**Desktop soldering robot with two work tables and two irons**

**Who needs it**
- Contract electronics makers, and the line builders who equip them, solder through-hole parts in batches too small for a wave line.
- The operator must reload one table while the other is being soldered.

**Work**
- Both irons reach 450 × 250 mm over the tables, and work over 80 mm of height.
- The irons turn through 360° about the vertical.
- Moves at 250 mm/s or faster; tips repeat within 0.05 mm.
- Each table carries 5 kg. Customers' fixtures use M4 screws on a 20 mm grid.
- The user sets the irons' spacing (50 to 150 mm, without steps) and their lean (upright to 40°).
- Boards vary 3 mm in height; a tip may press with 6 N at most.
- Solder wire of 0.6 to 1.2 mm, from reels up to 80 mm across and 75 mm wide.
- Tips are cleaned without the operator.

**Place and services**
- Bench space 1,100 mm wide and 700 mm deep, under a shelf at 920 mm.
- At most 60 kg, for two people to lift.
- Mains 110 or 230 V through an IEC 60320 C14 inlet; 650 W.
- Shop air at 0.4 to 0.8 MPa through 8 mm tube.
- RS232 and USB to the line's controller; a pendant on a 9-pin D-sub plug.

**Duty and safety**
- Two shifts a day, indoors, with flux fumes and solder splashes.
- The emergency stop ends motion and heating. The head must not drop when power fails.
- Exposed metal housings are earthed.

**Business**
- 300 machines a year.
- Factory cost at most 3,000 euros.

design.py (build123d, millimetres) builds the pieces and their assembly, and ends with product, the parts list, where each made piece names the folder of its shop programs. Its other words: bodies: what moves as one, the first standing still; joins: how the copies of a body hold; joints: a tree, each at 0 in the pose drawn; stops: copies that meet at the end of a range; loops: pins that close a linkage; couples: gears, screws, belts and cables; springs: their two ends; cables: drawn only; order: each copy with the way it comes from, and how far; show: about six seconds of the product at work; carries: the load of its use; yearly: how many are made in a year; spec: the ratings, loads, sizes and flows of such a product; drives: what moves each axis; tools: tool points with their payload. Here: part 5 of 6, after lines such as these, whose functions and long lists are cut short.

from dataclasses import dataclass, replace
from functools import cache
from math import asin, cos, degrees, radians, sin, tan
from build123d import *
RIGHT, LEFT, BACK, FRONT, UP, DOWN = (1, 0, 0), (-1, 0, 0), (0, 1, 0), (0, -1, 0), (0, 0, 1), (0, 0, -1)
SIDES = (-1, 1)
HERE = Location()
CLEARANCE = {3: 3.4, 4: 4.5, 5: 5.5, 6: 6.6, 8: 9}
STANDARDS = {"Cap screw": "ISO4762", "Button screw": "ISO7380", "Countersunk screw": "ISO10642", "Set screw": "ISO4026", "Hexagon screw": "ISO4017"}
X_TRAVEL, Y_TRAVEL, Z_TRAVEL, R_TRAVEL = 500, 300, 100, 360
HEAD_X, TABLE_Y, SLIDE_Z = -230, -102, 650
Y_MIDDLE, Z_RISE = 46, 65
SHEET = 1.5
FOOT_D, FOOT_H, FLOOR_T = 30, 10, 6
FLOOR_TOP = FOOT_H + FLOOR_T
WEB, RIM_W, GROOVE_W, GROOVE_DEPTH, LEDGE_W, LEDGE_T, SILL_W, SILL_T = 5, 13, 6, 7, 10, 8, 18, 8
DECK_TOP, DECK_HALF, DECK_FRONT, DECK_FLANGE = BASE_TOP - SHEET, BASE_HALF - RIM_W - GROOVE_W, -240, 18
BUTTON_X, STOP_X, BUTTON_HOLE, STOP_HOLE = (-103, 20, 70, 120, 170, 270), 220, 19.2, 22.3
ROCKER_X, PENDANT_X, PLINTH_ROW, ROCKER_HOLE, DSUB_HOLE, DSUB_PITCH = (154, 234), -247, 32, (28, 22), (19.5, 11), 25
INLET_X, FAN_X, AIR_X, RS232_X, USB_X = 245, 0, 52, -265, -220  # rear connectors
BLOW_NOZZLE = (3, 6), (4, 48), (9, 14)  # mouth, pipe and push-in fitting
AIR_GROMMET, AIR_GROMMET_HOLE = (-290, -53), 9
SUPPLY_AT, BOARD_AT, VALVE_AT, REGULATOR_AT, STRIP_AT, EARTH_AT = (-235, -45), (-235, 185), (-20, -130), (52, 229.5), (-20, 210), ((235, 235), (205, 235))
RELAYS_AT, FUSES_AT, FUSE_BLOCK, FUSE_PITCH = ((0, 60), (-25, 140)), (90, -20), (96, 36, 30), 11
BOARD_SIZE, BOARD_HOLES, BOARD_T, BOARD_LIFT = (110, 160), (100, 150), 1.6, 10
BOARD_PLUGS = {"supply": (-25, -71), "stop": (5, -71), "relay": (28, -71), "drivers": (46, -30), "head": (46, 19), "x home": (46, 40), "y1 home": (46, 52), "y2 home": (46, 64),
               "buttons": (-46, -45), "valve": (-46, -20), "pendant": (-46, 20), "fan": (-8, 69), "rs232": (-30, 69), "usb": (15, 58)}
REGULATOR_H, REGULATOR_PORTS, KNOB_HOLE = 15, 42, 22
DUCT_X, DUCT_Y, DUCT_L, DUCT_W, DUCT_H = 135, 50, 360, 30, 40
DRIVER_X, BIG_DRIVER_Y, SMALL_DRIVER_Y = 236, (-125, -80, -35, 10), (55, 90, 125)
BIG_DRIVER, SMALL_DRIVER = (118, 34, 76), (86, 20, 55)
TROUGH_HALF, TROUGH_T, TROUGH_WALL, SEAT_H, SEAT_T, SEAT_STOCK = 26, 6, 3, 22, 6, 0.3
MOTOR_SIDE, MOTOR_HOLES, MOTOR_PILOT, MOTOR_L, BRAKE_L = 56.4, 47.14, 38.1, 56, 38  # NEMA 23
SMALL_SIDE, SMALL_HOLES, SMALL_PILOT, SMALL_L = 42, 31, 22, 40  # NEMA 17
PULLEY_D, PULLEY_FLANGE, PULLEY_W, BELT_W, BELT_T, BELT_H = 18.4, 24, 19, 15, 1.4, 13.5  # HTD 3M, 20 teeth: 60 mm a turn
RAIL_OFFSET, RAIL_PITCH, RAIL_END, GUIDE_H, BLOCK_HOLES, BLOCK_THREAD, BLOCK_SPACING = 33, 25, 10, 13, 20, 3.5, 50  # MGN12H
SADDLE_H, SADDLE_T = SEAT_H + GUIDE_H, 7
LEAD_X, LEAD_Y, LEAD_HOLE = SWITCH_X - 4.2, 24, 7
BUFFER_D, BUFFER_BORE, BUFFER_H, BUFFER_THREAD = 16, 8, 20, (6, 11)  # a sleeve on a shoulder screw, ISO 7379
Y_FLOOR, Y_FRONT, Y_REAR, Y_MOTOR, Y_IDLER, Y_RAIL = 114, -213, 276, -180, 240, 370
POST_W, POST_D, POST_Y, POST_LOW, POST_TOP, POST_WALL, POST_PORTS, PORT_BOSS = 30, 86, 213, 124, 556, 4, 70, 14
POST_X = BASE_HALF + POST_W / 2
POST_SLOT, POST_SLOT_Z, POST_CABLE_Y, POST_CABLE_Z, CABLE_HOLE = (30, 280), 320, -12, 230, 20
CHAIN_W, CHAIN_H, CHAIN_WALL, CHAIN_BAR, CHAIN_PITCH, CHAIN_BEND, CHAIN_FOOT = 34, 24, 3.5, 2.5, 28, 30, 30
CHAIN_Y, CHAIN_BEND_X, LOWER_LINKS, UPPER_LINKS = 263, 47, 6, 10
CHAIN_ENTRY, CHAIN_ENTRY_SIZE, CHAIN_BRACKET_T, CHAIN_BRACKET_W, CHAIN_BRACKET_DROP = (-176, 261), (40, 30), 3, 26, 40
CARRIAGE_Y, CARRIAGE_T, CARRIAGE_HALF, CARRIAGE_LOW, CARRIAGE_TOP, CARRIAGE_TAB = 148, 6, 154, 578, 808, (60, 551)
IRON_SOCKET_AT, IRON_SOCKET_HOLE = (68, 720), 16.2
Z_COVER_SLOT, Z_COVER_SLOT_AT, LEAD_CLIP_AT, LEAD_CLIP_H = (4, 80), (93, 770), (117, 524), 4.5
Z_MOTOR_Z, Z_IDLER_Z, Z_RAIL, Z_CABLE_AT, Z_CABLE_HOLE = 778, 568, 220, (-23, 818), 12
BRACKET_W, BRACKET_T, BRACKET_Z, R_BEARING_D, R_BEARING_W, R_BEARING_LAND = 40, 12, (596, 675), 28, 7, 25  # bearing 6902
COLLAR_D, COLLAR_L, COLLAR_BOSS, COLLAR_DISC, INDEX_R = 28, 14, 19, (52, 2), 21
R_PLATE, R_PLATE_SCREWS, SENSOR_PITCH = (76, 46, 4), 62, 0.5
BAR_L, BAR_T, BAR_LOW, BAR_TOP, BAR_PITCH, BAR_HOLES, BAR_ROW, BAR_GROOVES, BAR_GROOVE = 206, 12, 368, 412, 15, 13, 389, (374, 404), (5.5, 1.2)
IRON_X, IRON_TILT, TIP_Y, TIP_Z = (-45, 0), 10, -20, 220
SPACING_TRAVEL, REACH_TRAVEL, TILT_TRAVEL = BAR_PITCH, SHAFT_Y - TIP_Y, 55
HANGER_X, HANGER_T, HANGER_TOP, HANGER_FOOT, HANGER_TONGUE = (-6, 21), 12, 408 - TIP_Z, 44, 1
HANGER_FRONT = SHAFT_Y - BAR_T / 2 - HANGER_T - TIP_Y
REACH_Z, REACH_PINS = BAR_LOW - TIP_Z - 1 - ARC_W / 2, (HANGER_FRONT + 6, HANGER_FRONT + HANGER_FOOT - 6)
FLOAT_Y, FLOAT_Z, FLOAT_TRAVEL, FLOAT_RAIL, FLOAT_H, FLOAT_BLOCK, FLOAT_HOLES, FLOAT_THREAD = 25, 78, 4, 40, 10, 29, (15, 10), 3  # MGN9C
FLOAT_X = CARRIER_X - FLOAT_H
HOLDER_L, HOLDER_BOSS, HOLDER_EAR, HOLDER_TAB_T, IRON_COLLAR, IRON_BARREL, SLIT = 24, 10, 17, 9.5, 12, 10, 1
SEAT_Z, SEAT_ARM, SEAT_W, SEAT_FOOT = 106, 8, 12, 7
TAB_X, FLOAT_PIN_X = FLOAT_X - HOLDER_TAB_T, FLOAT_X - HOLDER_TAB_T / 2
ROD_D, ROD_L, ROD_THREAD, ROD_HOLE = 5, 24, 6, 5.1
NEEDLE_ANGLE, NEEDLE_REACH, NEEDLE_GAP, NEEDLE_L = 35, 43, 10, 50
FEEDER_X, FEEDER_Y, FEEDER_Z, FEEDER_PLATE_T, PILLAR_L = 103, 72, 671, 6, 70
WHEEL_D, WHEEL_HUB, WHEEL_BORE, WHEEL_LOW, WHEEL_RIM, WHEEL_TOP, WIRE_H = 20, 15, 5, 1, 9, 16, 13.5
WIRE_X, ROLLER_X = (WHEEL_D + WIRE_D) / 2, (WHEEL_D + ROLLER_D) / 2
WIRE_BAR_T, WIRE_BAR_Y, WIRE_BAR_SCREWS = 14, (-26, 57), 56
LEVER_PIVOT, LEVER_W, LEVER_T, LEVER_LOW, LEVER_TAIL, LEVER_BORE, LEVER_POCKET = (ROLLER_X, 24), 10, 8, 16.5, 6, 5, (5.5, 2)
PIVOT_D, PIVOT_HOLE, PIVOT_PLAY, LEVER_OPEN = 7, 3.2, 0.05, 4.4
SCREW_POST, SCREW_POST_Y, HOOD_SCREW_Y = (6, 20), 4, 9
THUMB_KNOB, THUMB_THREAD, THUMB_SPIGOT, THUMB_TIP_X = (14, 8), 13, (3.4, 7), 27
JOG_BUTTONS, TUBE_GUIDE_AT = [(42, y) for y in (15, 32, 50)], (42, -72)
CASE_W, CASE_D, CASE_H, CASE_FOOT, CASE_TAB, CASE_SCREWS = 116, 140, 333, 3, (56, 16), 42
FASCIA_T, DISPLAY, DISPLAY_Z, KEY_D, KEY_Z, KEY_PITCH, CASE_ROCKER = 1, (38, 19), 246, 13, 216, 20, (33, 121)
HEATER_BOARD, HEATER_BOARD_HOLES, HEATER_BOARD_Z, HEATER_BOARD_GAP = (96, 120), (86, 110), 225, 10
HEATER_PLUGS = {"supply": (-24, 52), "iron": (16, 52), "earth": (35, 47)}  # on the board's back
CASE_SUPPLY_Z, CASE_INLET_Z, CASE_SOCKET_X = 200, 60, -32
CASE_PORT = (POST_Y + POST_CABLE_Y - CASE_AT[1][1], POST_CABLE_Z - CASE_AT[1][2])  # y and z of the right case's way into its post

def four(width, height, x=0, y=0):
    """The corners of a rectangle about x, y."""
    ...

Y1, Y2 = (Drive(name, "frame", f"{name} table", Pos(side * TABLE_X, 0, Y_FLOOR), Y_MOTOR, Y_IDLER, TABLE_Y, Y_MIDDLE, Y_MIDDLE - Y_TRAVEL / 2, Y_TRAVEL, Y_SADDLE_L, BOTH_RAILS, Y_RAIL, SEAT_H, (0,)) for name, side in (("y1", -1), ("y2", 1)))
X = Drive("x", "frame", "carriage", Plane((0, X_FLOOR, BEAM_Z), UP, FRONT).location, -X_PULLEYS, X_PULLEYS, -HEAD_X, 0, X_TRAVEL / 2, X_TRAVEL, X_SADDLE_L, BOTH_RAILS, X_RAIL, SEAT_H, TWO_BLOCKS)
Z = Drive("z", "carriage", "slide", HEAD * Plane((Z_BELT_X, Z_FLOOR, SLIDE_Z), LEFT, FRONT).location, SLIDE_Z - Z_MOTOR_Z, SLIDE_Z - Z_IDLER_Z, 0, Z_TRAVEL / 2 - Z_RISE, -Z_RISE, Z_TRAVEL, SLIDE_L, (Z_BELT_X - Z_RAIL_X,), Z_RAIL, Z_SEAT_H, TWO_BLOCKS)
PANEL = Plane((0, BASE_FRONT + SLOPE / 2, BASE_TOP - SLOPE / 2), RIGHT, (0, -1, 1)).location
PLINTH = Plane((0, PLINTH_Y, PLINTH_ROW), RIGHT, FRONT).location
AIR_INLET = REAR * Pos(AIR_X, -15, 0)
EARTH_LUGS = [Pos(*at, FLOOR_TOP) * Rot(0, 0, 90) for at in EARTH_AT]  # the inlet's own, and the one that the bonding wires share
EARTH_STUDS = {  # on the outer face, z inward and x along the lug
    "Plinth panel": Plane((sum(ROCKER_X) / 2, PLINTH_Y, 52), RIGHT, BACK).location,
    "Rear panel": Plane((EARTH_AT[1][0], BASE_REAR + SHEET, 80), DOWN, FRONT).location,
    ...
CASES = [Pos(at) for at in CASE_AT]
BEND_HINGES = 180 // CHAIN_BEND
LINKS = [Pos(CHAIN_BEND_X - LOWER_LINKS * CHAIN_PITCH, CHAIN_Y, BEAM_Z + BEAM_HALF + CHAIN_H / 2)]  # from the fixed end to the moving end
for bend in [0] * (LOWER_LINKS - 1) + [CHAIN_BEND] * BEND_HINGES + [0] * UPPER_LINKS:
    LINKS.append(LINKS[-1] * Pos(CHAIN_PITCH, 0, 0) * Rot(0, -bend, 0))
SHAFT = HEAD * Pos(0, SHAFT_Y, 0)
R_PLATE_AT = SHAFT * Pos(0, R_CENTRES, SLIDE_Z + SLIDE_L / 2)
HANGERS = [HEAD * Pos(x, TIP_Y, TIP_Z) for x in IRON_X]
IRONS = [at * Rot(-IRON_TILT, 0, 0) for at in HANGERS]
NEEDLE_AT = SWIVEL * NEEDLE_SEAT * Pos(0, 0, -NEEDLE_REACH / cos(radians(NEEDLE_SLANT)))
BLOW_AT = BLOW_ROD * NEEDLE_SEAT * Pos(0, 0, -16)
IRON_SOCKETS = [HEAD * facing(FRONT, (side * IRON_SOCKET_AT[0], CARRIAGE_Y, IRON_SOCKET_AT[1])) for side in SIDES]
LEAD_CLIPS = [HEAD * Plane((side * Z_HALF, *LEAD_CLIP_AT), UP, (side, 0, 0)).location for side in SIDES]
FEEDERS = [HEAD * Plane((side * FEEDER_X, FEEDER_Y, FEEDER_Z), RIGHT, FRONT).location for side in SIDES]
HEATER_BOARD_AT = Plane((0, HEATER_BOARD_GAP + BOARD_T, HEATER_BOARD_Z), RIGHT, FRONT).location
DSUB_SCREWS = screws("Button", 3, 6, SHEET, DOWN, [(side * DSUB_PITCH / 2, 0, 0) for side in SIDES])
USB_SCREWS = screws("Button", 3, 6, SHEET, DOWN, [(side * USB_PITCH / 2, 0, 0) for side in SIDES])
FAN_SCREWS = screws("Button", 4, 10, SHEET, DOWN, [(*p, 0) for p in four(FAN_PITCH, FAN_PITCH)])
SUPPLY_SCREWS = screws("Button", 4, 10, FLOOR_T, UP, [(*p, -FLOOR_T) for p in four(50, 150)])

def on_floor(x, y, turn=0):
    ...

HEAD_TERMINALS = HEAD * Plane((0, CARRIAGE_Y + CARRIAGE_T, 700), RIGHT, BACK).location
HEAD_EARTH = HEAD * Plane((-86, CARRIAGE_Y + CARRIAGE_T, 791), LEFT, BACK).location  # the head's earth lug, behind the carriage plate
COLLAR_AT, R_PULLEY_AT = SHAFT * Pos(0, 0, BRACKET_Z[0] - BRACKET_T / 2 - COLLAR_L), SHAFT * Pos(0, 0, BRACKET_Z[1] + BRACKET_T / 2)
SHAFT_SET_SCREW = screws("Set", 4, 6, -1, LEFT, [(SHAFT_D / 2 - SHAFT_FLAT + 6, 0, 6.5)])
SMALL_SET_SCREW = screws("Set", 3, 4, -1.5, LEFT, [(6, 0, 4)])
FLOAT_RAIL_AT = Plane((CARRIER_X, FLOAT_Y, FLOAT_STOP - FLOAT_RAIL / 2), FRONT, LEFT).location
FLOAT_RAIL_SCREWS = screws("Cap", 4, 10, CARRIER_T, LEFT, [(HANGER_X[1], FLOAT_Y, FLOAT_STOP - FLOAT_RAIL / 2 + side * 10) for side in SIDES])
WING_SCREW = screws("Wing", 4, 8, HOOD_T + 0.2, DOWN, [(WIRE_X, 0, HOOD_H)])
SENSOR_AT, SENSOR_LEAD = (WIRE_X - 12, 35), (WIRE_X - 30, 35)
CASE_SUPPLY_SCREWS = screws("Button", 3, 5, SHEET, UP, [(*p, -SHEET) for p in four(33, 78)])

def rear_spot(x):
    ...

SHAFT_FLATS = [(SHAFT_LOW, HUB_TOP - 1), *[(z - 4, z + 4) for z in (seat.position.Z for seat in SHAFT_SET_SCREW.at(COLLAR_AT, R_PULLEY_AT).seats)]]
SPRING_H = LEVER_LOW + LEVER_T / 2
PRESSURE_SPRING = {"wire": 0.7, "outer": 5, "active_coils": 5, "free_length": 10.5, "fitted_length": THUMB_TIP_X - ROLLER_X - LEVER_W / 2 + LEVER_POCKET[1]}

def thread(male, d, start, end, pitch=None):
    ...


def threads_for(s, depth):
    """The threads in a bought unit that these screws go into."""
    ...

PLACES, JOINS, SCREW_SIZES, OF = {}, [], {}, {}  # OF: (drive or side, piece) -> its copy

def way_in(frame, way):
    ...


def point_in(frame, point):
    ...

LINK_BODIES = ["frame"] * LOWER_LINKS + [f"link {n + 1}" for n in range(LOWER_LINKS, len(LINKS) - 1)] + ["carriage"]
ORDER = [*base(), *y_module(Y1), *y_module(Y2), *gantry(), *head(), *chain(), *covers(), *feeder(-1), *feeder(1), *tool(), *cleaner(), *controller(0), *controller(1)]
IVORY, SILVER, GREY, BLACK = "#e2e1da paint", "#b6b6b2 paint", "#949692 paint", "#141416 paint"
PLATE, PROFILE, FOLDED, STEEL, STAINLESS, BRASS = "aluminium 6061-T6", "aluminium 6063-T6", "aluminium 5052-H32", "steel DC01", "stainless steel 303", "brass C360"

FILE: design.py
MADE = {
    (PLATE, "aluminium"): ["Floor", "Idler block", "Idler spacer", "Belt clamp", "Y stand", "Y front plate", "Y rear plate", "Y saddle", "Table", "Outrigger", "Post foot", "X saddle", "Motor hatch", "Carriage plate",
                           "Z slide", "Bearing bracket", "R motor plate", "Bearing sleeve", "Hub", "Crossbar", "Hanger", "Arc plate", "Iron carrier", "Iron holder", "Spring seat", "Needle arm", "Needle block",
                           "Nozzle clamp", "Dross tray", "Wire bar", "Screw post", "Pressure lever", "Reel spindle", "Lock ring"],
    (PLATE, IVORY): ["Left cap", "Right cap", "Beam cover", "Post cover", "Feeder plate"],
    (PLATE, GREY): ["Z top cap", "Z bottom cap"],
    (PROFILE, IVORY): ["Left side", "Right side", "Post", "Beam"],
    (PROFILE, "aluminium"): ["Y channel", "Cover strip", "Z channel"],
    (FOLDED, "aluminium"): ["Case chassis", "Case lid", "Case stay"],
    (STEEL, IVORY): ["Front panel", "Plinth panel", "Rear panel"],
    (STEEL, SILVER): ["Deck"],
    (STEEL, GREY): ["Z cover"],
    (STEEL, BLACK): ["Tip cleaner"],
    (STEEL, "#33272a paint"): ["Left hood", "Right hood"],
    (STEEL, "zinc steel"): ["Home flag", "Chain bracket"],
    ("free-cutting steel 11SMnPb30", "zinc steel"): ["Index collar"],
    ("steel C45", "blackened steel"): ["Feed wheel"],
    ("hardened shaft steel", "chrome"): ["Tool shaft"],
    (STAINLESS, "stainless steel"): ["Needle rod", "Nozzle rod", "Lever pivot"],
    (BRASS, "brass"): ["Pressure screw", "Wire nozzle"],
    ("stainless steel 304", "stainless steel"): ["Float spring", "Pressure spring"],
    ("phenolic laminate", "#5a3a22 plastic"): ["Iron sleeve"],
    ("acrylic", "#0e0d14 plastic"): ["Fascia"],
    ("FR4", "green plastic"): ["Control board", "Heater board"],
}
OWN_THREADS = {
    **{name: [thread(True, 4, (0, 0, -1.5), (0, 0, -ROD_THREAD))] for name in ("Needle rod", "Nozzle rod")},
    "Needle block": [thread(False, 4, (0, 0, 0), (0, 0, -ROD_THREAD - 1))],
    "Pressure screw": [thread(True, 5, (0, 0, 0), (0, 0, THUMB_THREAD - 2))],
    "Screw post": [thread(False, 5, *[(side * SCREW_POST[0] / 2, -SCREW_POST_Y, SPRING_H) for side in SIDES])],
}


def bought(name, finish, material, grams, threads=()):
    return {"bought": name, "finish": finish, "material": material, "grams": grams, **({"threads": list(threads)} if threads else {})}


def stud(d, length, pitch=None):
    return [thread(True, d, (0, 0, 0), (0, 0, -length), pitch)]


def block_threads(height, pitch, deep):
    return [thread(False, 3, (*p, height), (*p, height - deep)) for p in four(*pitch)]


AXIS_MOTOR, BRAKE_MOTOR, SMALL_MOTOR = "NEMA 23 stepper motor 1.2 N m 2.8 A", "NEMA 23 stepper motor 1.2 N m 2.8 A with 24 V power-off brake", "NEMA 17 stepper motor 0.4 N m 1.5 A, 0.9 degrees a step"
IRON, STOP, FLOAT_GUIDE = "robot soldering iron 24 V 150 W with thermocouple and chisel tip", "emergency stop switch 22 mm, 2 NC, 24 V 6 A", "linear guide MGN9C, tapped rail 40"
BOUGHT = {
    "Foot": bought("rubber foot 30 x 10 with M6 stud", "black rubber", "rubber", 14, [thread(True, 6, (0, 0, FOOT_H), (0, 0, FOOT_H + FLOOR_T))]),
    "Buffer": bought("rubber buffer sleeve 16 x 8 x 20", "black rubber", "rubber", 4),
    "Buffer screw": bought("shoulder screw ISO 7379 8 x 20, M6, 12.9", "blackened steel", "alloy steel 42CrMo4", 15, stud(*BUFFER_THREAD)),
    "Axis motor": bought(AXIS_MOTOR, "black paint", "steel", 520), "Axis motor rotor": bought(AXIS_MOTOR, "steel", "steel", 180),
    "Brake motor": bought(BRAKE_MOTOR, "black paint", "steel", 900), "Brake motor rotor": bought(BRAKE_MOTOR, "steel", "steel", 200),
    "Small motor": bought(SMALL_MOTOR, "black paint", "steel", 220, [thread(False, 3, (*p, 0), (*p, -5)) for p in four(SMALL_HOLES, SMALL_HOLES)]), "Small motor rotor": bought(SMALL_MOTOR, "steel", "steel", 60),
    "Motor pulley": bought("timing pulley HTD 3M, 20 teeth, bore 8", "aluminium", "aluminium", 14, [thread(False, 4, (9, 0, -4), (4, 0, -4)), thread(False, 4, (0, 9, -4), (0, 4, -4))]),
    "Idler pulley": bought("timing idler pulley HTD 3M, 20 teeth, for two 695 bearings", "aluminium", "aluminium", 8),
    "Small pulley": bought("timing pulley 2GT, 20 teeth, bore 5", "aluminium", "aluminium", 6, threads_for(SMALL_SET_SCREW, 5)),
    "Shaft pulley": bought("timing pulley 2GT, 60 teeth, bore 15", "aluminium", "aluminium", 35, threads_for(SHAFT_SET_SCREW, 6.5)),
    **{f"{axis} belt": bought(f"timing belt {length}-3M-15", "black rubber", "rubber", length // 25) for axis, length in (("X", 1200), ("Y", 900), ("Z", 480))},
    "R belt": bought("timing belt 160-2GT-6", "black rubber", "rubber", 2),
    "Clamp plate": bought("toothed belt clamp plate 3M-15", "aluminium", "aluminium", 6),
    **{name: entry for drive in (X, Y1, Z) for rail, guide in [(f"{drive.name[0].upper()} rail", f"linear guide MGN12H, rail {drive.rail_length}")] for name, entry in (
        (rail, bought(guide, "steel", "steel", round(0.65 * drive.rail_length))), (f"{rail} block", bought(guide, "steel", "steel", 54, block_threads(GUIDE_H, (BLOCK_HOLES, BLOCK_HOLES), BLOCK_THREAD))))},
    "Float rail": bought(FLOAT_GUIDE, "steel", "steel", 15, threads_for(FLOAT_RAIL_SCREWS.within(FLOAT_RAIL_AT), 6.5)), "Float rail block": bought(FLOAT_GUIDE, "steel", "steel", 16, block_threads(FLOAT_H, FLOAT_HOLES, FLOAT_THREAD)),
    **{f"{kind} {ring} ring": {"bought": f"BEARING {number}"} for kind, number in (("Idler bearing", 695), ("Shaft bearing", 6902), ("Roller", 623)) for ring in ("inner", "outer")},
    "Home switch": bought("slotted optical switch 24 V NPN", "black plastic", "PBT-GF30", 5),
    "R home sensor": bought("inductive proximity sensor M5 x 0.5, range 1.5, 24 V NPN", "stainless steel", "stainless steel 303", 3, [thread(True, 5, (0, 0, 0), (0, 0, 25), SENSOR_PITCH)]),
    "Wire sensor": bought("optical wire-out sensor 24 V NPN", "black plastic", "PBT-GF30", 5, [thread(False, 3, (side * 4, 0, 0), (side * 4, 0, 5)) for side in SIDES]),
    **{name: bought("cable drag chain 19 x 27, R54, pitch 28", "#111114 plastic", "PA6", grams) for name, grams in (("Chain link", 8), ("Chain fixed end", 11), ("Chain moving end", 11))},
    **{f"{name} grommet": bought(f"rubber cable grommet for a hole of {size}", "black rubber", "rubber", grams) for name, size, grams in (("Lead", LEAD_HOLE, 0.2), ("Deck", AIR_GROMMET_HOLE, 0.2), ("Head", Z_CABLE_HOLE, 0.4), ("Cable", CABLE_HOLE, 0.5), ("Window", "40 x 30", 1.2))},
    **{name: bought(f"rubber blanking plug for a hole of {size}", "black rubber", "rubber", grams) for name, size, grams in (("Blanking plug", CABLE_HOLE, 1.5), ("Small plug", CLEARANCE[4], 0.1), ("Middle plug", IRON_SOCKET_HOLE, 1))},
    "Groove plug": bought(f"rubber end plug for a groove of {GROOVE_W}", "black rubber", "rubber", 0.4),
    **{f"Dowel {size}": {"bought": f"ISO2338 {size}"} for size in ("3x10", "5x12", "5x16")}, "Dowel sleeve 10x10": bought("hollow dowel 10 x 8.4 x 10", "steel", "steel", 2),
    "Cable gland": bought("cable gland M20 x 1.5 with an insert for two cables", "nickel", "brass", 30, stud(CABLE_HOLE, 8, 1.5)),
    "Gland nut": bought("lock nut M20 x 1.5 of a cable gland", "nickel", "brass", 5, [thread(False, CABLE_HOLE, (0, 0, 0), (0, 0, 3), 1.5)]),
    "Case inlet": bought("panel inlet M20 x 1.5 with locking thread, three poles, 250 V 10 A", "black plastic", "PA6", 15, [*stud(CABLE_HOLE, 8, 1.5), thread(True, 18, (0, 0, 2), (0, 0, 9), 1)]),
    "Case plug": bought("locking cable plug, three poles, 250 V 10 A", "black plastic", "PA6", 20, [thread(False, 18, (0, 0, 3), (0, 0, 9), 1)]),
    "Head terminals": bought("terminal block, 16 ways, 24 V 6 A", "#9a9c9e plastic", "PA6", 35),
    "Feeder pillar": bought("hexagon pillar M4 x 70, male and female", "aluminium", "aluminium", 10, [*stud(4, 6), thread(False, 4, (0, 0, PILLAR_L), (0, 0, PILLAR_L - 10))]),
    "Board pillar": bought("hexagon pillar M3 x 10, male and female", "brass", "brass", 2, [*stud(3, 6), thread(False, 3, (0, 0, BOARD_LIFT), (0, 0, BOARD_LIFT - 7.5))]),
    "Iron heater": bought(IRON, "stainless steel", "stainless steel 304", 45), "Iron grip": bought(IRON, "black plastic", "bakelite", 25), "Iron tip": bought(IRON, "nickel", "copper", 3),
    "Iron socket": bought("keyed panel socket M16 x 1, 5 poles, 7 A", "nickel", "brass", 10, [*stud(16, 10, 1), thread(True, 16, (0, 0, 2), (0, 0, 9), 1)]),
    "Socket nut": bought("nut M16 x 1 of a panel socket", "nickel", "brass", 3, [thread(False, 16, (0, 0, 0), (0, 0, 3), 1)]),
    "Iron plug": bought("keyed cable plug M16 x 1, 5 poles, 7 A", "nickel", "brass", 14, [thread(False, 16, (0, 0, 3), (0, 0, 9), 1)]),
    "Lead clip": bought("self-adhesive cable clip for a 5 mm lead", "black plastic", "PA6", 0.5),
    "Needle": bought(f"solder wire feed needle 4 x {NEEDLE_L}", "stainless steel", "stainless steel 304", 4),
    "Float pin": bought("shoulder screw 4 x 24, M3", "stainless steel", "stainless steel 303", 3, stud(3, 6)),
    "Lock knob": bought(f"wing screw M{WING_SCREW.d} x {WING_SCREW.length}, nylon head", "white plastic", "steel", 5, stud(WING_SCREW.d, WING_SCREW.length)),
    "Tube guide": bought("nylon tube guide, bore 4, with M4 stud", "white plastic", "PA6", 3, stud(4, 5)),
    "Jog button": bought("miniature push button M6, 24 V 1 A", "stainless steel", "brass", 4, stud(6, 6)),
    "Earth stud": {"bought": "STUD M4x12"}, "Earth nut": {"bought": "ISO4032 M4"}, "Inlet nut": {"bought": "ISO4032 M3"}, "Sensor nut": {"bought": f"ISO4035 M5x{SENSOR_PITCH}"}, "Clamp washer": {"bought": "ISO7089 M4"},
    "Pivot washer": {"bought": "ISO7089 M3"}, "Clinch nut": {"bought": "CLINCH M3"}, "Clinch standoff": {"bought": f"STANDOFF M3x{HEATER_BOARD_GAP}"}, "Case foot": {"bought": "FOOT 12x3"},
    "Push button": bought("metal push button 19 mm, 24 V 2 A", "stainless steel", "stainless steel 304", 20, stud(19, 20, 1)),
    "Button nut": bought("nut M19 x 1 of a push button", "nickel", "brass", 4, [thread(False, 19, (0, 0, 0), (0, 0, 3), 1)]),
    "Stop switch": bought(STOP, "#f0d010 plastic", "PA6", 30, stud(22, 14, 1.5)), "Stop mushroom": bought(STOP, "#d8102c plastic", "PA6", 10),
    "Stop nut": bought("ring nut M22 x 1.5 of a stop switch", "black plastic", "PA6", 3, [thread(False, 22, (0, 0, 0), (0, 0, 6), 1.5)]),
    **{f"{colour} {part}": bought(f"rocker switch KCD4, two poles, 250 V 16 A, {colour.lower()}", finish, "PA6", 8) for colour, shade in (("Red", "#c8142a"), ("Green", "#0d6a40")) for part, finish in (("switch", "black plastic"), ("rocker", f"{shade} plastic"))},
    "D-sub socket": bought("D-sub DE-9 panel socket", "#3a5590 plastic", "PBT-GF30", 8, threads_for(DSUB_SCREWS, 4)),
    "USB socket": bought("USB-B panel socket", "black plastic", "PVC", 12, threads_for(USB_SCREWS, 6)),
    "Mains inlet": bought("IEC C14 mains inlet 250 V 10 A with fuse and filter", "black plastic", "PA6", 60),
    "Fan": bought("fan 60 x 15, 24 V 2 W", "black plastic", "PBT-GF30", 40, threads_for(FAN_SCREWS, 15)),
    "Air inlet": bought("push-in bulkhead union for 8 mm air tube, M14 x 1", "nickel", "brass", 25, stud(14, 20, 1)),
    "Air inlet nut": bought("nut M14 x 1 of a bulkhead union", "nickel", "brass", 4, [thread(False, 14, (0, 0, 0), (0, 0, 4), 1)]),
    "Air nozzle": bought("air blow pipe 4 x 68 with push-in fitting for 4 mm tube", "nickel", "brass", 10),
    "Power supply": bought("power supply 110/230 V to 24 V 350 W with fan", "aluminium", "aluminium", 760, threads_for(SUPPLY_SCREWS, 5)),
    "Heater supply": bought("power supply 110/230 V to 24 V 150 W", "aluminium", "aluminium", 480, threads_for(CASE_SUPPLY_SCREWS, 5)),
    "Axis driver": bought("stepper driver DM542, 24 V 4.2 A", "black plastic", "aluminium", 230), "Small driver": bought("stepper driver DM320, 24 V 2.2 A", "black plastic", "aluminium", 90),
    "Wire duct": bought("slotted wire duct 30 x 40, 360 long", "#9fb2ba plastic", "PVC", 70),
    "Stop relay": bought("power relay, two poles 250 V 30 A, 24 V coil", "black plastic", "PBT-GF30", 90),
    "Fuse block": bought("blade fuse block, 7 ways, 32 V, with four fuses of 5 A and three of 3 A", "black plastic", "PBT-GF30", 90),
    "Air valve": bought("3/2 solenoid air valve 24 V 3 W", "aluminium", "aluminium", 110), "Air regulator": bought("miniature air regulator, 0.8 MPa, with bracket and elbows", "black plastic", "aluminium", 80),
    "Terminal strip": bought("barrier terminal strip, 6 ways, 250 V 25 A", "black plastic", "PBT-GF30", 40), "Earth lug": bought("serrated locking ring terminal M4 for the earth wire", "tin", "copper", 2),
    "Display": bought("LED display, 3 digits, 7 segments", "#45454c plastic", "PC", 5), "Key": bought("tactile key switch 12 x 12 with round cap", "#14a83c plastic", "ABS", 2),
    **{name: {"bought": f"{STANDARDS[row.kind]} M{row.d}x{row.length}"} for name, row in SCREW_SIZES.items() if row.kind in STANDARDS},
    "Thumb screw M3x8": bought("knurled thumb screw DIN 464 M3 x 8", "stainless steel", "stainless steel 303", 3, stud(3, 8)),
}

BODIES = {"frame": []}
for piece, copies in PLACES.items():
    for number, (body, _) in enumerate(copies, 1):
        BODIES.setdefault(body, []).append(f"{piece}-{number}")

JOINTS, STOPS, COUPLES, DRIVES, SPRINGS = [], [], [], [], []


def joint(name, kind, on, moves, frame, point, way, **more):
    JOINTS.append({"name": name, "type": kind, "on": on, "moves": moves, "at": point_in(frame, point), "axis": list(way_in(frame, way)), **more})


ROLLING = LINK_BODIES[LOWER_LINKS:-1]
for n, body in enumerate(ROLLING):
    bent = CHAIN_BEND * (n < BEND_HINGES)
    joint(body, "hinge", LINK_BODIES[LOWER_LINKS + n - 1], body, LINKS[LOWER_LINKS + n], (0, 0, 0), FRONT, range=[-bent, CHAIN_BEND - bent], limp=True)


def rolled(links):
    """The place of x, and the angles of the drag chain's hinges, once so many links have been laid down on the beam."""
    bends = [CHAIN_BEND * min(1, max(0, min(n + 1 - links, links + BEND_HINGES - n))) for n in range(len(ROLLING))]
    reach = lambda part: CHAIN_PITCH * sum(part(radians(sum(bends[:n + 1]))) for n in range(len(bends)))
    span, top = LINKS[-1].position - LINKS[LOWER_LINKS].position, int(links) + BEND_HINGES
    bends[top] += degrees(asin((reach(sin) - span.Z) / (CHAIN_PITCH * (len(bends) - top))))
    return {"x": round(reach(cos) - span.X, 3), **{body: round(bend - CHAIN_BEND * (n < BEND_HINGES), 3) for n, (body, bend) in enumerate(zip(ROLLING, bends))}}


def traverse(start, end, **others):
    count = 3 * abs(end - start)
    part = lambda a, b, k: round(a + (b - a) * k / count, 6)
    return [{"move": {**rolled(part(start, end, k)), **{name: part(*ends, k) for name, ends in others.items()}}, "seconds": 1 / 12, "steady": True} for k in range(1, count + 1)]


LIFTED = {"z": Z_RISE}
for drive, sense in ((Y1, 1), (Y2, 1), (X, -1), (Z, -1)):
    name, belt = drive.name, OF[drive.name, f"{drive.name[0].upper()} belt"]
    ends = [sense * (drive.middle + end * drive.travel / 2 - drive.saddle) for end in SIDES]
    joint(name, "slide", drive.fixed, drive.moving, drive.saddle_frame, (0, 0, SADDLE_H), (0, sense, 0), range=sorted(ends), **({"after": LIFTED} if drive is X else {}))
    joint(f"{name} rotor", "hinge", drive.fixed, f"{name} rotor", drive.frame, (0, drive.motor, 0), UP)
    joint(f"{name} idler", "hinge", drive.fixed, f"{name} idler", drive.frame, (0, drive.idler, BELT_H), UP)
    STOPS += [{"joint": name, "at": at, "between": [OF[name, "saddle"], buffer]} for at, buffer in zip(ends, OF[name, "buffers"])]
    COUPLES += [{"follows": f"{name} rotor", "drive": name, "ratio": sense * 360 / 60, "between": [OF[name, "Motor pulley"], OF[name, "Belt clamp"]], "belt": belt},
                {"follows": f"{name} idler", "drive": f"{name} rotor", "between": [OF[name, "Idler pulley"], OF[name, "Motor pulley"]], "belt": belt}]
    # 1.2 N m holding and 0.8 N m at 300 rpm, on a pitch radius of 9.55 mm
    DRIVES.append({"joint": name, "by": OF[name, "motor"], "rated": 80, "peak": 125, "speed": 300, "brake": drive is Z})

joint("r", "hinge", "slide", "tool", SHAFT, (0, 0, sum(BRACKET_Z) / 2), UP, range=[-R_TRAVEL / 2, R_TRAVEL / 2], after={**LIFTED, **rolled(4)})
joint("r rotor", "hinge", "slide", "r rotor", R_PLATE_AT, (0, 0, 0), UP)
COUPLES.append({"follows": "r rotor", "drive": "r", "between": ["Small pulley-1", "Shaft pulley-1"], "belt": "R belt-1"})
DRIVES.append({"joint": "r", "by": OF["r", "motor"], "rated": 0.9, "peak": 1.2, "speed": 180})

for k, (side, hung, at) in enumerate(zip(SIDES, HANGERS, IRONS)):
    body, carrier, arc, hanger, name, tilt, reach, spacing = (f"{word} {k + 1}" for word in ("iron", "carrier", "arc", "hanger", "float", "tilt", "reach", "spacing"))
    joint(spacing, "slide", "tool", hanger, hung, (SPACING_TRAVEL / 2, HANGER_FRONT + HANGER_T, BAR_ROW - TIP_Z), (side, 0, 0), range=[0, SPACING_TRAVEL], after=LIFTED, holds_by=["Crossbar-1", OF[body, "Hanger"]])
    STOPS += [{"joint": spacing, "at": end, "between": [OF[body, "Hanger"], OF[body, "hanger screw"]]} for end in (0, SPACING_TRAVEL)]
    # The tips come under the crossbar with the irons leaning forward
    joint(reach, "slide", hanger, arc, hung, (HANGER_X[1], sum(REACH_PINS) / 2, REACH_Z), BACK, range=[0, REACH_TRAVEL], after={**LIFTED, "tilt 1": 30, "tilt 2": 30}, holds_by=[OF[body, "Hanger"], OF[body, "Arc plate"]])
    STOPS += [{"joint": reach, "at": end, "between": [OF[body, "Arc plate"], dowel]} for end, dowel in zip((REACH_TRAVEL, 0), OF[body, "reach pins"])]
    joint(tilt, "hinge", arc, carrier, at, (HANGER_X[1], 0, 0), RIGHT, range=[0, TILT_TRAVEL], after=LIFTED, holds_by=[OF[body, "Arc plate"], OF[body, "Iron carrier"]])
    STOPS += [{"joint": tilt, "at": end, "between": [OF[body, "Arc plate"], dowel]} for end, dowel in zip((TILT_TRAVEL, 0), OF[body, "tilt pins"])]
    joint(name, "slide", carrier, body, at, (FLOAT_X, FLOAT_Y, FLOAT_Z), UP, range=[0, FLOAT_TRAVEL])
    STOPS += [{"joint": name, "at": end, "between": [OF[body, piece], OF[body, "Spring seat"]]} for end, piece in ((0, "Float pin"), (FLOAT_TRAVEL, "Float rail block"))]
    SPRINGS.append({"copy": OF[body, "Float spring"], "from": [body, point_in(at, (FLOAT_PIN_X, FLOAT_Y, FLOAT_Z + HOLDER_L / 2))], "to": [carrier, point_in(at, (FLOAT_PIN_X, FLOAT_Y, SEAT_Z))]})

for side, hand, at in zip(SIDES, ("left", "right"), FEEDERS):
    feed, lever, roller = f"{hand} feed", f"{hand} lever", f"{hand} roller"
    joint(feed, "hinge", "carriage", f"{feed} wheel", at, (0, 0, WIRE_H), (0, 0, -side))
    joint(lever, "hinge", "carriage", lever, at, (side * LEVER_PIVOT[0], LEVER_PIVOT[1], SPRING_H), (0, 0, side), range=[0, LEVER_OPEN])
    joint(roller, "hinge", lever, roller, at, (side * ROLLER_X, 0, WIRE_H), (0, 0, side))
    STOPS += [{"joint": lever, "at": 0, "between": [OF[hand, "Roller outer ring"], OF[hand, "Feed wheel"]]}, {"joint": lever, "at": LEVER_OPEN, "between": [OF[hand, "Pressure lever"], OF[hand, "Pressure screw"]]}]
    COUPLES.append({"follows": roller, "drive": feed, "between": [OF[hand, "Roller outer ring"], OF[hand, "Feed wheel"]], "friction": True})
    SPRINGS.append({"copy": OF[hand, "Pressure spring"], "from": [lever, point_in(at, (side * (THUMB_TIP_X - PRESSURE_SPRING["fitted_length"]), 0, SPRING_H))], "to": ["carriage", point_in(at, (side * THUMB_TIP_X, 0, SPRING_H))]})
    DRIVES.append({"joint": feed, "by": OF[hand, "motor"], "rated": 0.3, "peak": 0.4, "speed": 290})  # 50 mm of wire a second


# ======== Cables ========
def lay(body, d, *corners, frame=HERE):
    """Points of a cable that runs straight from corner to corner, with bends of four diameters' radius or what there is room for."""
    spots = [Vector(point_in(frame, p)) for p in corners]
    ways = [(b - a).normalized() for a, b in zip(spots, spots[1:])]
    points = [(spots[0], ways[0])]
    for k, (p, a, b) in enumerate(zip(spots[1:], ways, ways[1:]), 1):
        room = min((p - spots[k - 1]).length / (1 + (k > 1)), (spots[k + 1] - p).length / (1 + (k < len(ways) - 1)))
        cut = min(4 * d * tan(radians(a.get_angle(b)) / 2), room)
        points += [(p - a * cut, a), (p + b * cut, b)]
    points.append((spots[-1], ways[-1]))
    return [[body, [round(v, 2) for v in p], [round(v, 3) + 0 for v in way]] for k, (p, way) in enumerate(points) if not k or (p - points[k - 1][0]).length > 0.5]


def at_point(body, point, way, frame=HERE):
    return [body, point_in(frame, point), [round(v, 3) + 0 for v in Vector(way_in(frame, way)).normalized()]]


def hang(first, loop, final):
    """A free loop between two fixed points, through (body, point) pairs."""
    spots = [Vector(first[1]), *(Vector(p) for _, p in loop), Vector(final[1])]
    return [*[at_point(body, p, (b - Vector(p)).normalized() + (Vector(p) - a).normalized()) for (body, p), a, b in zip(loop, spots, spots[2:])], final]


CABLES, SHEATH, RED_WIRE, MAINS, SIGNAL, EARTH = [], "black rubber", "#c0281e plastic", "#3a3a3c plastic", "#8c8e90 plastic", "#7fb52c plastic"
PTFE, AIR, PALE_AIR = "#ecece8 plastic", "#3d7fc4 plastic", "#c9cbcc plastic"


def cable(d, finish, *stretches):
    CABLES.append({"d": d, "finish": finish, "through": [point for stretch in stretches for point in stretch]})


def wire(d, finish, *corners, body="frame", frame=HERE):
    cable(d, finish, lay(body, d, *corners, frame=frame))


def above(point, z):
    return (*point[:2], z)


def hop(d, finish, a, b, z):
    """Up from one terminal, across at height z, and down to another."""
    wire(d, finish, a, above(a, z), above(b, z), b)


SUPPLY_TERMINAL = lambda k: (SUPPLY_AT[0] + 9.5 * k, SUPPLY_AT[1] + 99.5, FLOOR_TOP + 16)
STRIP_TERMINAL = lambda k: (STRIP_AT[0] + (k - 2.5) * 64 / 6, STRIP_AT[1], FLOOR_TOP + 11)
RELAY_TAB = lambda n, k, row: (RELAYS_AT[n][0] + 14 * k, RELAYS_AT[n][1] + 9 * row, FLOOR_TOP + 44)  # of the drives' relay, and of the heaters'
FUSE_WAY = lambda k: (FUSES_AT[0] + FUSE_BLOCK[1] / 4, FUSES_AT[1] + (k - 3) * FUSE_PITCH, FLOOR_TOP + FUSE_BLOCK[2])
DRIVERS = [(y - 3, FLOOR_TOP + size[2]) for size, rows in ((BIG_DRIVER, BIG_DRIVER_Y), (SMALL_DRIVER, SMALL_DRIVER_Y)) for y in rows]  # Y2, Y1, X, Z, R, left feed, right feed
DRIVER_PLUG = lambda k, x: (DRIVER_X + x, *DRIVERS[k])
PLUG = {name: point_in(on_floor(*BOARD_AT), (*p, BOARD_LIFT + BOARD_T)) for name, p in BOARD_PLUGS.items()}


def up_the_post(k, side=1):
    """From inside the base through side frame, outrigger, post and cap into the beam, in lane k of eight."""
    layer, lane = divmod(k, 4)
    x, low, high, y = side * (POST_X - 4 + 8 * layer), 93 - 8 * layer, 646 + 7 * layer, 215 + 6 * lane
    return [(side * (290 - 6 * k), y - 17, low), (x, y - 17, low), (x, y - 17, 140), (x, y, 520), (x, y, high), (side * 240, y, high)]


def from_driver(k, lane):
    plug, way = DRIVER_PLUG(k, 25), up_the_post(lane)
    return [plug, above(plug, 118), (way[0][0], plug[1] + 36, 118), *way]


def to_the_head(d, finish, k, way, onward, *more):
    """A cable that follows way into the beam, rises through its window, lies in place k of the drag chain, and goes onward on the carriage."""
    layer, lane = divmod(k, 4)
    y, z = 6.2 * (lane - 1.5), 5.6 * (0.5 - layer)
    x, low, top = CHAIN_ENTRY[0] - z, 630 - z, LINKS[0].position.Z + z
    entry = [(x + (45 if way[-1][0] > x else -45), CHAIN_Y + y, low), (x, CHAIN_Y + y, low), (x, CHAIN_Y + y, top), (LINKS[0].position.X, CHAIN_Y + y, top)]
    links = [at_point(body, (CHAIN_PITCH / 2, y, z), RIGHT, at) for body, at in zip(LINK_BODIES, LINKS)][LOWER_LINKS - 1:-1]
    end = point_in(LINKS[-1], (CHAIN_PITCH, y, z))
    head = lay("carriage", d, end, shifted(end, -60 - 7 * layer), *onward(shifted(end, -60 - 7 * layer)))
    cable(d, finish, lay("frame", d, *way, *entry), links, head, *[loop(head[-1]) for loop in more])


def through_window(z, x, *corners):
    """Down from the chain, along the back of the carriage plate, and forward through a window at x."""
    return lambda p: [above(p, z), *([(p[0], 205, z), (HEAD_X + x, 205, z)] if x > 0 else [(HEAD_X + x, 205, z)]), (HEAD_X + x, 133, z), *[shifted(c, HEAD_X) for c in corners]]


def shifted(p, x=0, y=0, z=0):
    return p[0] + x, p[1] + y, p[2] + z


def switch_lead(drive):
    """From under the trough to a home switch."""
    return [point_in(drive.frame, (LEAD_X, drive.home + y, z)) for y, z in ((-LEAD_Y, -24), (-LEAD_Y, 10), (-3.2, 10))]


def in_case(k, *corners):
    return [point_in(CASES[k], p) for p in corners]

# Rails: mains 230 V 3 A (6 A at 110 V), through the inlet's fuse and the green rocker; the red rocker and the second stop relay feed the two controllers, each with its own rocker and 24 V 6.5 A supply.
#        24 V 14.6 A from the base's supply, straight to the control board (1 A, fused there), and by 2.5 mm2 through the first stop relay to the fuse block (9 A at peak).
#        3.3 V and the drivers' 5 V signal common are made on the boards.
# Drivers: DM542 (4.2 A) for the 2.8 A motors of Y2, Y1, X and Z, each on its own 0.75 mm2 lead and 5 A fuse; DM320 (2.2 A) for the 1.5 A motors of R and the two feeds, each on 0.5 mm2 and 3 A.
#          Step, direction and enable come by one signal lead, at 5 V.
# Outputs of the control board: Z brake (0.3 A, by the head's signal cable), the stop relays' coils, air valve and fan, each by its own lead.
# Inputs: X, Y1 and Y2 home, each by its own lead; Z home, R home, two wire sensors and six jog buttons by the head's signal cable; six panel buttons; the stop's second contact.
# The stop button's first contact lies in the circuit of both relays' coils. The first relay takes the 24 V from the drivers, and from brake and valve: a zener diode lets the brake fall in at once, and the air stops.
# The second relay takes the mains from both controllers, so the irons go cold.
# Each iron's five-core lead (6.3 A heater, thermocouple, tip earth) plugs into a socket behind its feeder; from there a cable runs through drag chain, beam and post to its controller's board.
# The left controller's two cables, mains and iron, plug in at its back.
# Earth: from the inlet to its own screw in the floor; from a second screw to rear panel, plinth, deck, front panel and terminal strip, and by the mains cables on to the supplies, the cases and their lids.
#        From the terminal strip a wire runs through the drag chain to the carriage plate. Side frames, posts, caps and beam, and the covers of posts and beam, are earthed through their bare joints.
# A cable of several cores is drawn as one, and ends at the middle of its plug or terminals
# The air tubes and the solder wire's PTFE tubes stand among the cables
INLET, (GREEN, RED) = point_in(rear_spot(INLET_X), (0, 0, -48)), (point_in(PLINTH, (x, 6, -22)) for x in ROCKER_X)
CASE_ROCKER_BACK, CASE_TERMINAL = (CASE_ROCKER[0], 22, CASE_ROCKER[1]), lambda k: (9.5 * k, CASE_D - SHEET - 16, CASE_SUPPLY_Z + 71.5)
CASE_PLUG = {name: point_in(HEATER_BOARD_AT, (*p, 0)) for name, p in HEATER_PLUGS.items()}

# Mains and earth
wire(6, MAINS, INLET, shifted(INLET, y=-75), (DUCT_X + 8, 168, 65), (DUCT_X + 8, 100, 38), shifted(GREEN, -11, 80), shifted(GREEN, -11))
wire(6, MAINS, shifted(GREEN, -3), shifted(GREEN, -3, 60), (DUCT_X, -140, 31), (DUCT_X, 60, 31), (DUCT_X, 130, 80), above(STRIP_TERMINAL(5), 80), STRIP_TERMINAL(5))
wire(5, MAINS, shifted(GREEN, 8), shifted(GREEN, 8, 22), shifted(RED, -8, 22), shifted(RED, -8))
wire(6, MAINS, shifted(RED, 6), shifted(RED, 6, 90), (DUCT_X - 8, -169, 45), (DUCT_X - 8, 50, 45), (DUCT_X - 8, 110, 88), above(RELAY_TAB(1, -1, -1), 88), RELAY_TAB(1, -1, -1))
hop(6, MAINS, RELAY_TAB(1, 0, 1), STRIP_TERMINAL(4), 84)
hop(6, MAINS, STRIP_TERMINAL(1), SUPPLY_TERMINAL(-3), 88)
to_lug = lambda at, run=20: [point_in(at, (18 + run, 0, 3)), point_in(at, (18, 0, 3))]
MAIN_LUG, BOND_LUG = (to_lug(at) for at in EARTH_LUGS)
wire(3, EARTH, shifted(INLET, 9, 0, -10), shifted(INLET, 9, -14, -10), shifted(MAIN_LUG[0], 19, -45), shifted(MAIN_LUG[0], 19), *MAIN_LUG)
wire(3, EARTH, *to_lug(EARTH_STUDS["Rear panel"], 22)[::-1], *BOND_LUG)
wire(3, EARTH, *to_lug(EARTH_STUDS["Plinth panel"], 10)[::-1], (222, -240, 52), (200, -200, 30), (165, -165, 20), (165, 215, 20), shifted(BOND_LUG[0], -20, -30), shifted(BOND_LUG[0], -20), *BOND_LUG)
PANEL_LUG, DECK_LUG = (to_lug(EARTH_STUDS[sheet], 12) for sheet in ("Front panel", "Deck"))
wire(3, EARTH, *PANEL_LUG[::-1], (290, -215, 60), (205, -190, 34), (170, -160, 20), (170, 205, 20), shifted(BOND_LUG[0], -25, -30), shifted(BOND_LUG[0], -25), *BOND_LUG)
wire(3, EARTH, *DECK_LUG[::-1], shifted(DECK_LUG[0], y=-25), above(shifted(DECK_LUG[0], y=-25), 68), (170, 262, 68), above(BOND_LUG[0], 50), *BOND_LUG)
wire(3, EARTH, STRIP_TERMINAL(0), above(STRIP_TERMINAL(0), 62), (0, 255, 62), (170, 255, 62), above(BOND_LUG[0], 45), *BOND_LUG)
for k, side in enumerate(SIDES):
    way, y, hole = up_the_post(7, side), POST_Y + side * POST_CABLE_Y, POST_CABLE_Z - 3
    to_rocker = in_case(k, shifted(CASE_ROCKER_BACK, 0, 56, -6), shifted(CASE_ROCKER_BACK, z=-6))
    if k:
        outside = [*in_case(k, (0, CASE_PORT[0], CASE_PORT[1] - 3)), *to_rocker]
    else:
        outside = [(-405, y, hole), *in_case(k, (0, 207, hole), (0, 207, CASE_INLET_Z), (0, CASE_D + 41, CASE_INLET_Z))]
        wire(6, MAINS, *in_case(k, (0, CASE_D - 8, CASE_INLET_Z), (0, 105, CASE_INLET_Z), (CASE_ROCKER[0], 78, CASE_INLET_Z)), *to_rocker)
    wire(6, MAINS, STRIP_TERMINAL(2 + k), above(STRIP_TERMINAL(2 + k), 98), (side * 200, way[0][1], 98), (side * 250, *way[0][1:]), *way[1:3], (side * (POST_X - 7), y, hole), *outside)
    wire(5, MAINS, *in_case(k, shifted(CASE_ROCKER_BACK, z=6), shifted(CASE_ROCKER_BACK, 0, 45, 6), shifted(CASE_TERMINAL(3), y=-55), CASE_TERMINAL(3)))
    wire(5, SHEATH, *in_case(k, CASE_TERMINAL(-2), shifted(CASE_TERMINAL(-2), y=-30), shifted(CASE_PLUG["supply"], y=30), CASE_PLUG["supply"]))
    lug = to_lug(EARTH_STUDS["Case chassis"], 10)
    wire(3, EARTH, *in_case(k, *lug[::-1], shifted(lug[0], y=-38), above(shifted(CASE_TERMINAL(4), y=-25), 150), shifted(CASE_TERMINAL(4), y=-25), CASE_TERMINAL(4)))
    lug = to_lug(EARTH_STUDS["Case lid"], 24)
    wire(3, EARTH, *in_case(k, *lug[::-1], shifted(lug[0], 0, 20, 22), shifted(lug[0], 0, 20, 150), shifted(CASE_TERMINAL(4), 0, -32, -40), shifted(CASE_TERMINAL(4), 0, -32, -3), shifted(CASE_TERMINAL(4), z=-3)))
    wire(2, EARTH, *in_case(k, shifted(CASE_TERMINAL(4), z=3), shifted(CASE_TERMINAL(4), 0, -40, 3), shifted(CASE_PLUG["earth"], y=30), CASE_PLUG["earth"]))

# 24 V to each driver from its own fuse; step and direction from driver to driver
hop(4, SHEATH, SUPPLY_TERMINAL(1), PLUG["supply"], 70)
hop(8, SHEATH, SUPPLY_TERMINAL(3), RELAY_TAB(0, -1, -1), 90)
hop(8, SHEATH, RELAY_TAB(0, 0, -1), shifted(FUSE_WAY(-1), -FUSE_BLOCK[1] / 4), 90)
for k, (y, _) in enumerate(DRIVERS):
    wire(5 if k < len(BIG_DRIVER_Y) else 4, SHEATH, FUSE_WAY(k), above(FUSE_WAY(k), 94), (170, (FUSE_WAY(k)[1] + 2 * y) / 3, 94), (202, y, 124), above(DRIVER_PLUG(k, 12), 124), DRIVER_PLUG(k, 12))
wire(5, SIGNAL, PLUG["drivers"], above(PLUG["drivers"], 102), above(DRIVER_PLUG(6, -22), 102), DRIVER_PLUG(6, -22))
for k in range(len(DRIVERS) - 1):
    hop(4, SIGNAL, DRIVER_PLUG(k, -22 + 10 * (k % 2)), DRIVER_PLUG(k + 1, -22 + 10 * (k % 2)), DRIVERS[k][1] + 17)

# Motors and home switches of Y and X
for k, drive in enumerate((Y2, Y1)):
    plug, home = point_in(drive.frame, (0, Y_MOTOR + MOTOR_SIDE / 2 + 3, -TROUGH_T - MOTOR_L + 6)), switch_lead(drive)
    wire(5, SHEATH, DRIVER_PLUG(k, 25), above(DRIVER_PLUG(k, 25), 118), (195, -60 - 6 * k, 118), (165, -60 - 6 * k, 85), (plug[0], -95, 66), shifted(plug, y=22), plug)
    wire(3, SIGNAL, PLUG[f"{drive.name} home"], above(PLUG[f"{drive.name} home"], 72 + 4 * k), above(home[0], 72 + 4 * k), *home[1:])
X_PLUG = point_in(X.frame, (0, X.motor + MOTOR_SIDE / 2 + 3, -TROUGH_T - MOTOR_L + 6))
wire(5, SHEATH, *from_driver(2, 0), (195, 240, 640), shifted(X_PLUG, -59), X_PLUG)
wire(3, SIGNAL, PLUG["x home"], above(PLUG["x home"], 92), (170, 225, 92), *up_the_post(6), (150, 240, 600), *switch_lead(X))

# Panels, fan and valve
BUTTON_BACK = lambda x, deep=32: point_in(PANEL, (x, 0, -deep))
wire(4, SIGNAL, PLUG["buttons"], above(PLUG["buttons"], 70), (PLUG["buttons"][0], -234, 70), BUTTON_BACK(BUTTON_X[0] - 3, 48), BUTTON_BACK(BUTTON_X[0] - 3))
for a, b in zip(BUTTON_X, BUTTON_X[1:]):
    wire(3, SIGNAL, *[BUTTON_BACK(x, deep) for x, deep in ((a + 3, 32), (a + 3, 48), (b - 3, 48), (b - 3, 32))])
for x, z, end in ((-4, 76, RELAY_TAB(0, 1, -1)), (4, 82, PLUG["stop"])):
    wire(3, SIGNAL, BUTTON_BACK(STOP_X + x, 40), BUTTON_BACK(STOP_X + x, 58), (200, -170, z), (165, -143, z), (90, -100, z), above(end, z), end)
hop(3, SIGNAL, RELAY_TAB(0, 1, 1), shifted(PLUG["relay"], -2.5), 76)
hop(3, SIGNAL, RELAY_TAB(0, -1, 1), shifted(PLUG["relay"], 2.5), 72)
for row in SIDES:
    hop(2, SIGNAL, shifted(RELAY_TAB(0, 1, row), 2), RELAY_TAB(1, 1, row), 78 + 2 * row)
for side, colour in zip(SIDES, (SHEATH, RED_WIRE)):
    hop(2, colour, (VALVE_AT[0] + 3 * side, VALVE_AT[1] - 43, FLOOR_TOP + 32), shifted(PLUG["valve"], y=1.3 * side), 64 + 1.5 * side)
    lead = point_in(rear_spot(FAN_X), (-26, 17 + 1.5 * side, -SHEET - 15))
    wire(2, colour, lead, shifted(lead, y=-30), above(shifted(PLUG["fan"], 1.3 * side), lead[2] + 10), shifted(PLUG["fan"], 1.3 * side))
for name, socket, way in (("pendant", PLINTH * Pos(PENDANT_X, 0, -14), [(PENDANT_X, -215, PLINTH_ROW), (PENDANT_X, -175, 58)]), ("rs232", rear_spot(RS232_X) * Pos(0, 0, -14), []), ("usb", rear_spot(USB_X) * Pos(0, 0, -26), [])):
    start = tuple(socket.position)
    wire(4, SIGNAL, start, *way, above(PLUG[name], way[-1][2] + 10 if way else start[2]), PLUG[name])

# The head
Z_PLUG, Z_HOLE = point_in(Z.frame, (0, Z.motor - MOTOR_SIDE / 2 - 3, -TROUGH_T - MOTOR_L + 6)), (HEAD_X + Z_CABLE_AT[0], CARRIAGE_Y, Z_CABLE_AT[1])
HEAD_WAY = lambda k: point_in(HEAD_TERMINALS, (4 * (k - 7.5), 0, 11))
R_PLUG, R_SENSOR = point_in(R_PLATE_AT, (0, -SMALL_SIDE / 2 - 4, R_PLATE[2] + SMALL_L - 5.5)), point_in(COLLAR_AT, (0, INDEX_R, COLLAR_DISC[1] + 26))
to_the_head(5, SHEATH, 0, from_driver(3, 1), lambda p: [(p[0], Z_PLUG[1], 790), (-275, Z_PLUG[1], 828), above(Z_PLUG, 828), Z_PLUG])
r_motor = lay("slide", 4, shifted(R_PLUG, -34, 10), shifted(R_PLUG, -34, -24), shifted(R_PLUG, y=-24), R_PLUG)
to_the_head(4, SHEATH, 1, from_driver(4, 2), lambda p: [(p[0], 220, p[2]), (-275, 195, Z_HOLE[2]), shifted(Z_HOLE, -2.5, 35), shifted(Z_HOLE, -2.5, -14)],
            lambda start: hang(start, [("carriage", (HEAD_X - 34, 108, 800)), ("slide", (HEAD_X - 34, 100, 762))], r_motor[0]), lambda _: r_motor[1:])
to_the_head(5, SIGNAL, 2, [PLUG["head"], above(PLUG["head"], 98), (170, 190, 98), *up_the_post(5)], lambda p: [above(p, 700), (p[0], 195, 700), shifted(HEAD_WAY(5), y=30), HEAD_WAY(5)])
HEAD_LUG = to_lug(HEAD_EARTH, 16)
to_the_head(3, EARTH, 7, [STRIP_TERMINAL(0), above(STRIP_TERMINAL(0), 93), *up_the_post(0, -1)[:3], *up_the_post(3, -1)[3:]], lambda p: [(HEAD_LUG[0][0], *p[1:]), *HEAD_LUG])
wire(4, SHEATH, HEAD_WAY(8), shifted(HEAD_WAY(8), y=60), (HEAD_WAY(8)[0], 225, Z_MOTOR_Z - MOTOR_SIDE / 2), body="carriage")
into_z_unit = lambda k, x, z: [HEAD_WAY(k), shifted(HEAD_WAY(k), y=22), (HEAD_X - 21, 187, 735), shifted(Z_HOLE, x, 39, z), shifted(Z_HOLE, x, -22, z)]
wire(3, SIGNAL, *into_z_unit(10, 2.5, 2), *[point_in(Z.frame, (LEAD_X, y, z)) for y, z in ((Z.motor - 42, 16), (Z.home - 30, 10), (Z.home - 3.2, 10))], body="carriage")
r_home, r_sensor = lay("carriage", 3, *into_z_unit(11, 2, -2)), lay("slide", 3, (HEAD_X - 38, 55, 730), (HEAD_X - 34, 55, 655), shifted(R_SENSOR, z=24), R_SENSOR)
cable(3, SIGNAL, r_home, hang(r_home[-1], [("carriage", (HEAD_X - 39, 90, 810)), ("slide", (HEAD_X - 40, 60, 775))], r_sensor[0]), r_sensor[1:])

# The free loops are long enough to wrap the shaft at both ends of R's range with Z right down and the irons tilted fully forward: 400 for the leads, 580 for the tubes
IRON_LOOPS = ([("carriage", (-283, 100, 441)), ("tool", (-300, 88, 385)), ("tool", (-352, 72, 353)), ("tool", (-374, 46, 388)), ("tool", (-336, 30, 427)), ("tool", (-290, 18, 426))],
              [("carriage", (-170, 100, 478)), ("carriage", (-142, 45, 478)), ("slide", (-126, -38, 491)), ("tool", (-146, -82, 479)), ("tool", (-190, -47, 446)), ("tool", (-222, 8, 428))])
TUBE_LOOPS = ([("carriage", (-336, 42, 570)), ("carriage", (-292, -15, 535)), ("slide", (-240, -100, 506)), ("slide", (-238, -150, 462)), ("tool", (-252, -160, 400)), ("tool", (-272, -140, 338)), ("iron 1", (-308, -92, 303)), ("iron 1", (-322, -50, 290))],
              [("carriage", (-86, 38, 535)), ("carriage", (-92, -50, 506)), ("slide", (-101, -135, 475)), ("slide", (-136, -162, 436)), ("tool", (-176, -162, 390)), ("tool", (-208, -146, 338)), ("tool", (-236, -114, 302)), ("iron 2", (-264, -78, 293)), ("iron 2", (-275, -47, 287))])
for k, (side, feeder_at, iron_at) in enumerate(zip(SIDES, FEEDERS, IRONS)):
    on_feeder, body = lambda x, y, z: point_in(feeder_at, (side * x, y, z)), f"iron {k + 1}"
    plug = shifted(on_feeder(0, -SMALL_SIDE / 2 - 4, -FEEDER_PLATE_T - SMALL_L + 5.5), -HEAD_X)
    to_the_head(4, SHEATH, 3 + k, from_driver(5 + k, 3 + k), through_window(712 + 5 * k, side * 126, (side * 126, 133, 625), above(plug, 625), plug))
    from_board = [CASE_PLUG["iron"], shifted(CASE_PLUG["iron"], y=48)]
    if k:
        leaving = in_case(k, *from_board, (0, CASE_PORT[0], CASE_PORT[1] + 3))
    else:
        wire(5, SHEATH, *in_case(k, *from_board, (CASE_SOCKET_X, 70, CASE_INLET_Z), (CASE_SOCKET_X, CASE_D - 16, CASE_INLET_Z)))
        leaving = [*in_case(k, (CASE_SOCKET_X, CASE_D + 39, CASE_INLET_Z), (CASE_SOCKET_X, 203, CASE_INLET_Z), (CASE_SOCKET_X, 203, POST_CABLE_Z)), (-408, POST_Y - POST_CABLE_Y, POST_CABLE_Z + 3)]
    way = [*leaving, (side * (POST_X - 7), POST_Y + side * POST_CABLE_Y, POST_CABLE_Z + 3), *up_the_post(7, side)[3:]]
    socket, clip = point_in(IRON_SOCKETS[k], (0, 0, -16)), point_in(LEAD_CLIPS[k], (0, 0, LEAD_CLIP_H))
    to_the_head(5, SHEATH, 5 + k, way, lambda p: [above(p, socket[2]), shifted(socket, y=45), socket])
    lead = lay("carriage", 5, *[point_in(IRON_SOCKETS[k], (0, 0, z)) for z in (39, 59)], (HEAD_X + side * 62, 89, 675), (HEAD_X + side * 54, 95, 630), shifted(clip, z=50), shifted(clip, z=-12))
    cable(5, SHEATH, lead, hang(lead[-1], IRON_LOOPS[k], at_point(body, (0, 0, 176), DOWN, iron_at)))
    way_to = lambda n, z: [HEAD_WAY(n), shifted(HEAD_WAY(n), y=z - 690), (HEAD_X + side * 110, z - 525, z), (HEAD_X + side * 110, 125, z)]
    wire(3, SIGNAL, *way_to(1 + 13 * k, 706), on_feeder(*SENSOR_LEAD, -22), on_feeder(*SENSOR_LEAD, 10), on_feeder(SENSOR_AT[0] - 8, SENSOR_AT[1], 10), body="carriage")
    for n, button in enumerate(JOG_BUTTONS):
        for lead, colour in zip(SIDES, (SHEATH, RED_WIRE)):
            back = (button[0], button[1] + 1.2 * lead)
            wire(1.5, colour, *way_to(15 * k, 714 + 4 * n + lead), on_feeder(back[0] - 10, back[1], -38), on_feeder(*back, -30), on_feeder(*back, -14), body="carriage")
    # The PTFE tube that takes the solder wire from the feeder to the needle
    nozzle, needle = WIRE_BAR_Y[0] - WIRE_BAR_T / 2, at_point(body, (0, 0, NEEDLE_GAP + NEEDLE_L), DOWN, iron_at * NEEDLE_AT)
    onward = ((WIRE_X, nozzle - 16), (TUBE_GUIDE_AT[0], nozzle - 19), (TUBE_GUIDE_AT[0], TUBE_GUIDE_AT[1] - 14)) if k else ((WIRE_X, nozzle - 20),)
    tube = lay("carriage", 3, *[on_feeder(x, y, WIRE_H) for x, y in ((WIRE_X, nozzle + 6), *onward)])
    cable(3, PTFE, tube, hang(tube[-1], TUBE_LOOPS[k], needle))

# Air: inlet, regulator, valve, and the nozzle in the tip cleaner
AIR_IN, AIR_OUT = point_in(AIR_INLET, (0, 0, -20)), at_point("frame", (0, 0, sum(length for _, length in BLOW_NOZZLE)), DOWN, BLOW_AT)
REGULATOR_PORT = lambda side, y: (REGULATOR_AT[0] + side * REGULATOR_PORTS / 2, REGULATOR_AT[1] + 14 + y, FLOOR_TOP + REGULATOR_H)
VALVE_PORT = lambda y, z: (VALVE_AT[0], VALVE_AT[1] + 42 + y, FLOOR_TOP + z)
wire(8, AIR, AIR_IN, shifted(AIR_IN, y=-108), REGULATOR_PORT(1, -80), REGULATOR_PORT(1, 0))
wire(6, AIR, REGULATOR_PORT(-1, 0), REGULATOR_PORT(-1, -100), REGULATOR_PORT(0, -135), REGULATOR_PORT(0, -225), VALVE_PORT(35, 7), VALVE_PORT(0, 7))
to_deck = lay("frame", 4, VALVE_PORT(0, 21), VALVE_PORT(30, 21), VALVE_PORT(70, 79), (*AIR_GROMMET, 95), (*AIR_GROMMET, DECK_TOP + 4))
cable(4, PALE_AIR, to_deck, hang(to_deck[-1], [("frame", p) for p in ((-303, -68, 161), (-336, -100, 170), (-358, -122, 196), (-362, -138, 228), (-348, -145, 250), (-328, -131, 253))], AIR_OUT))
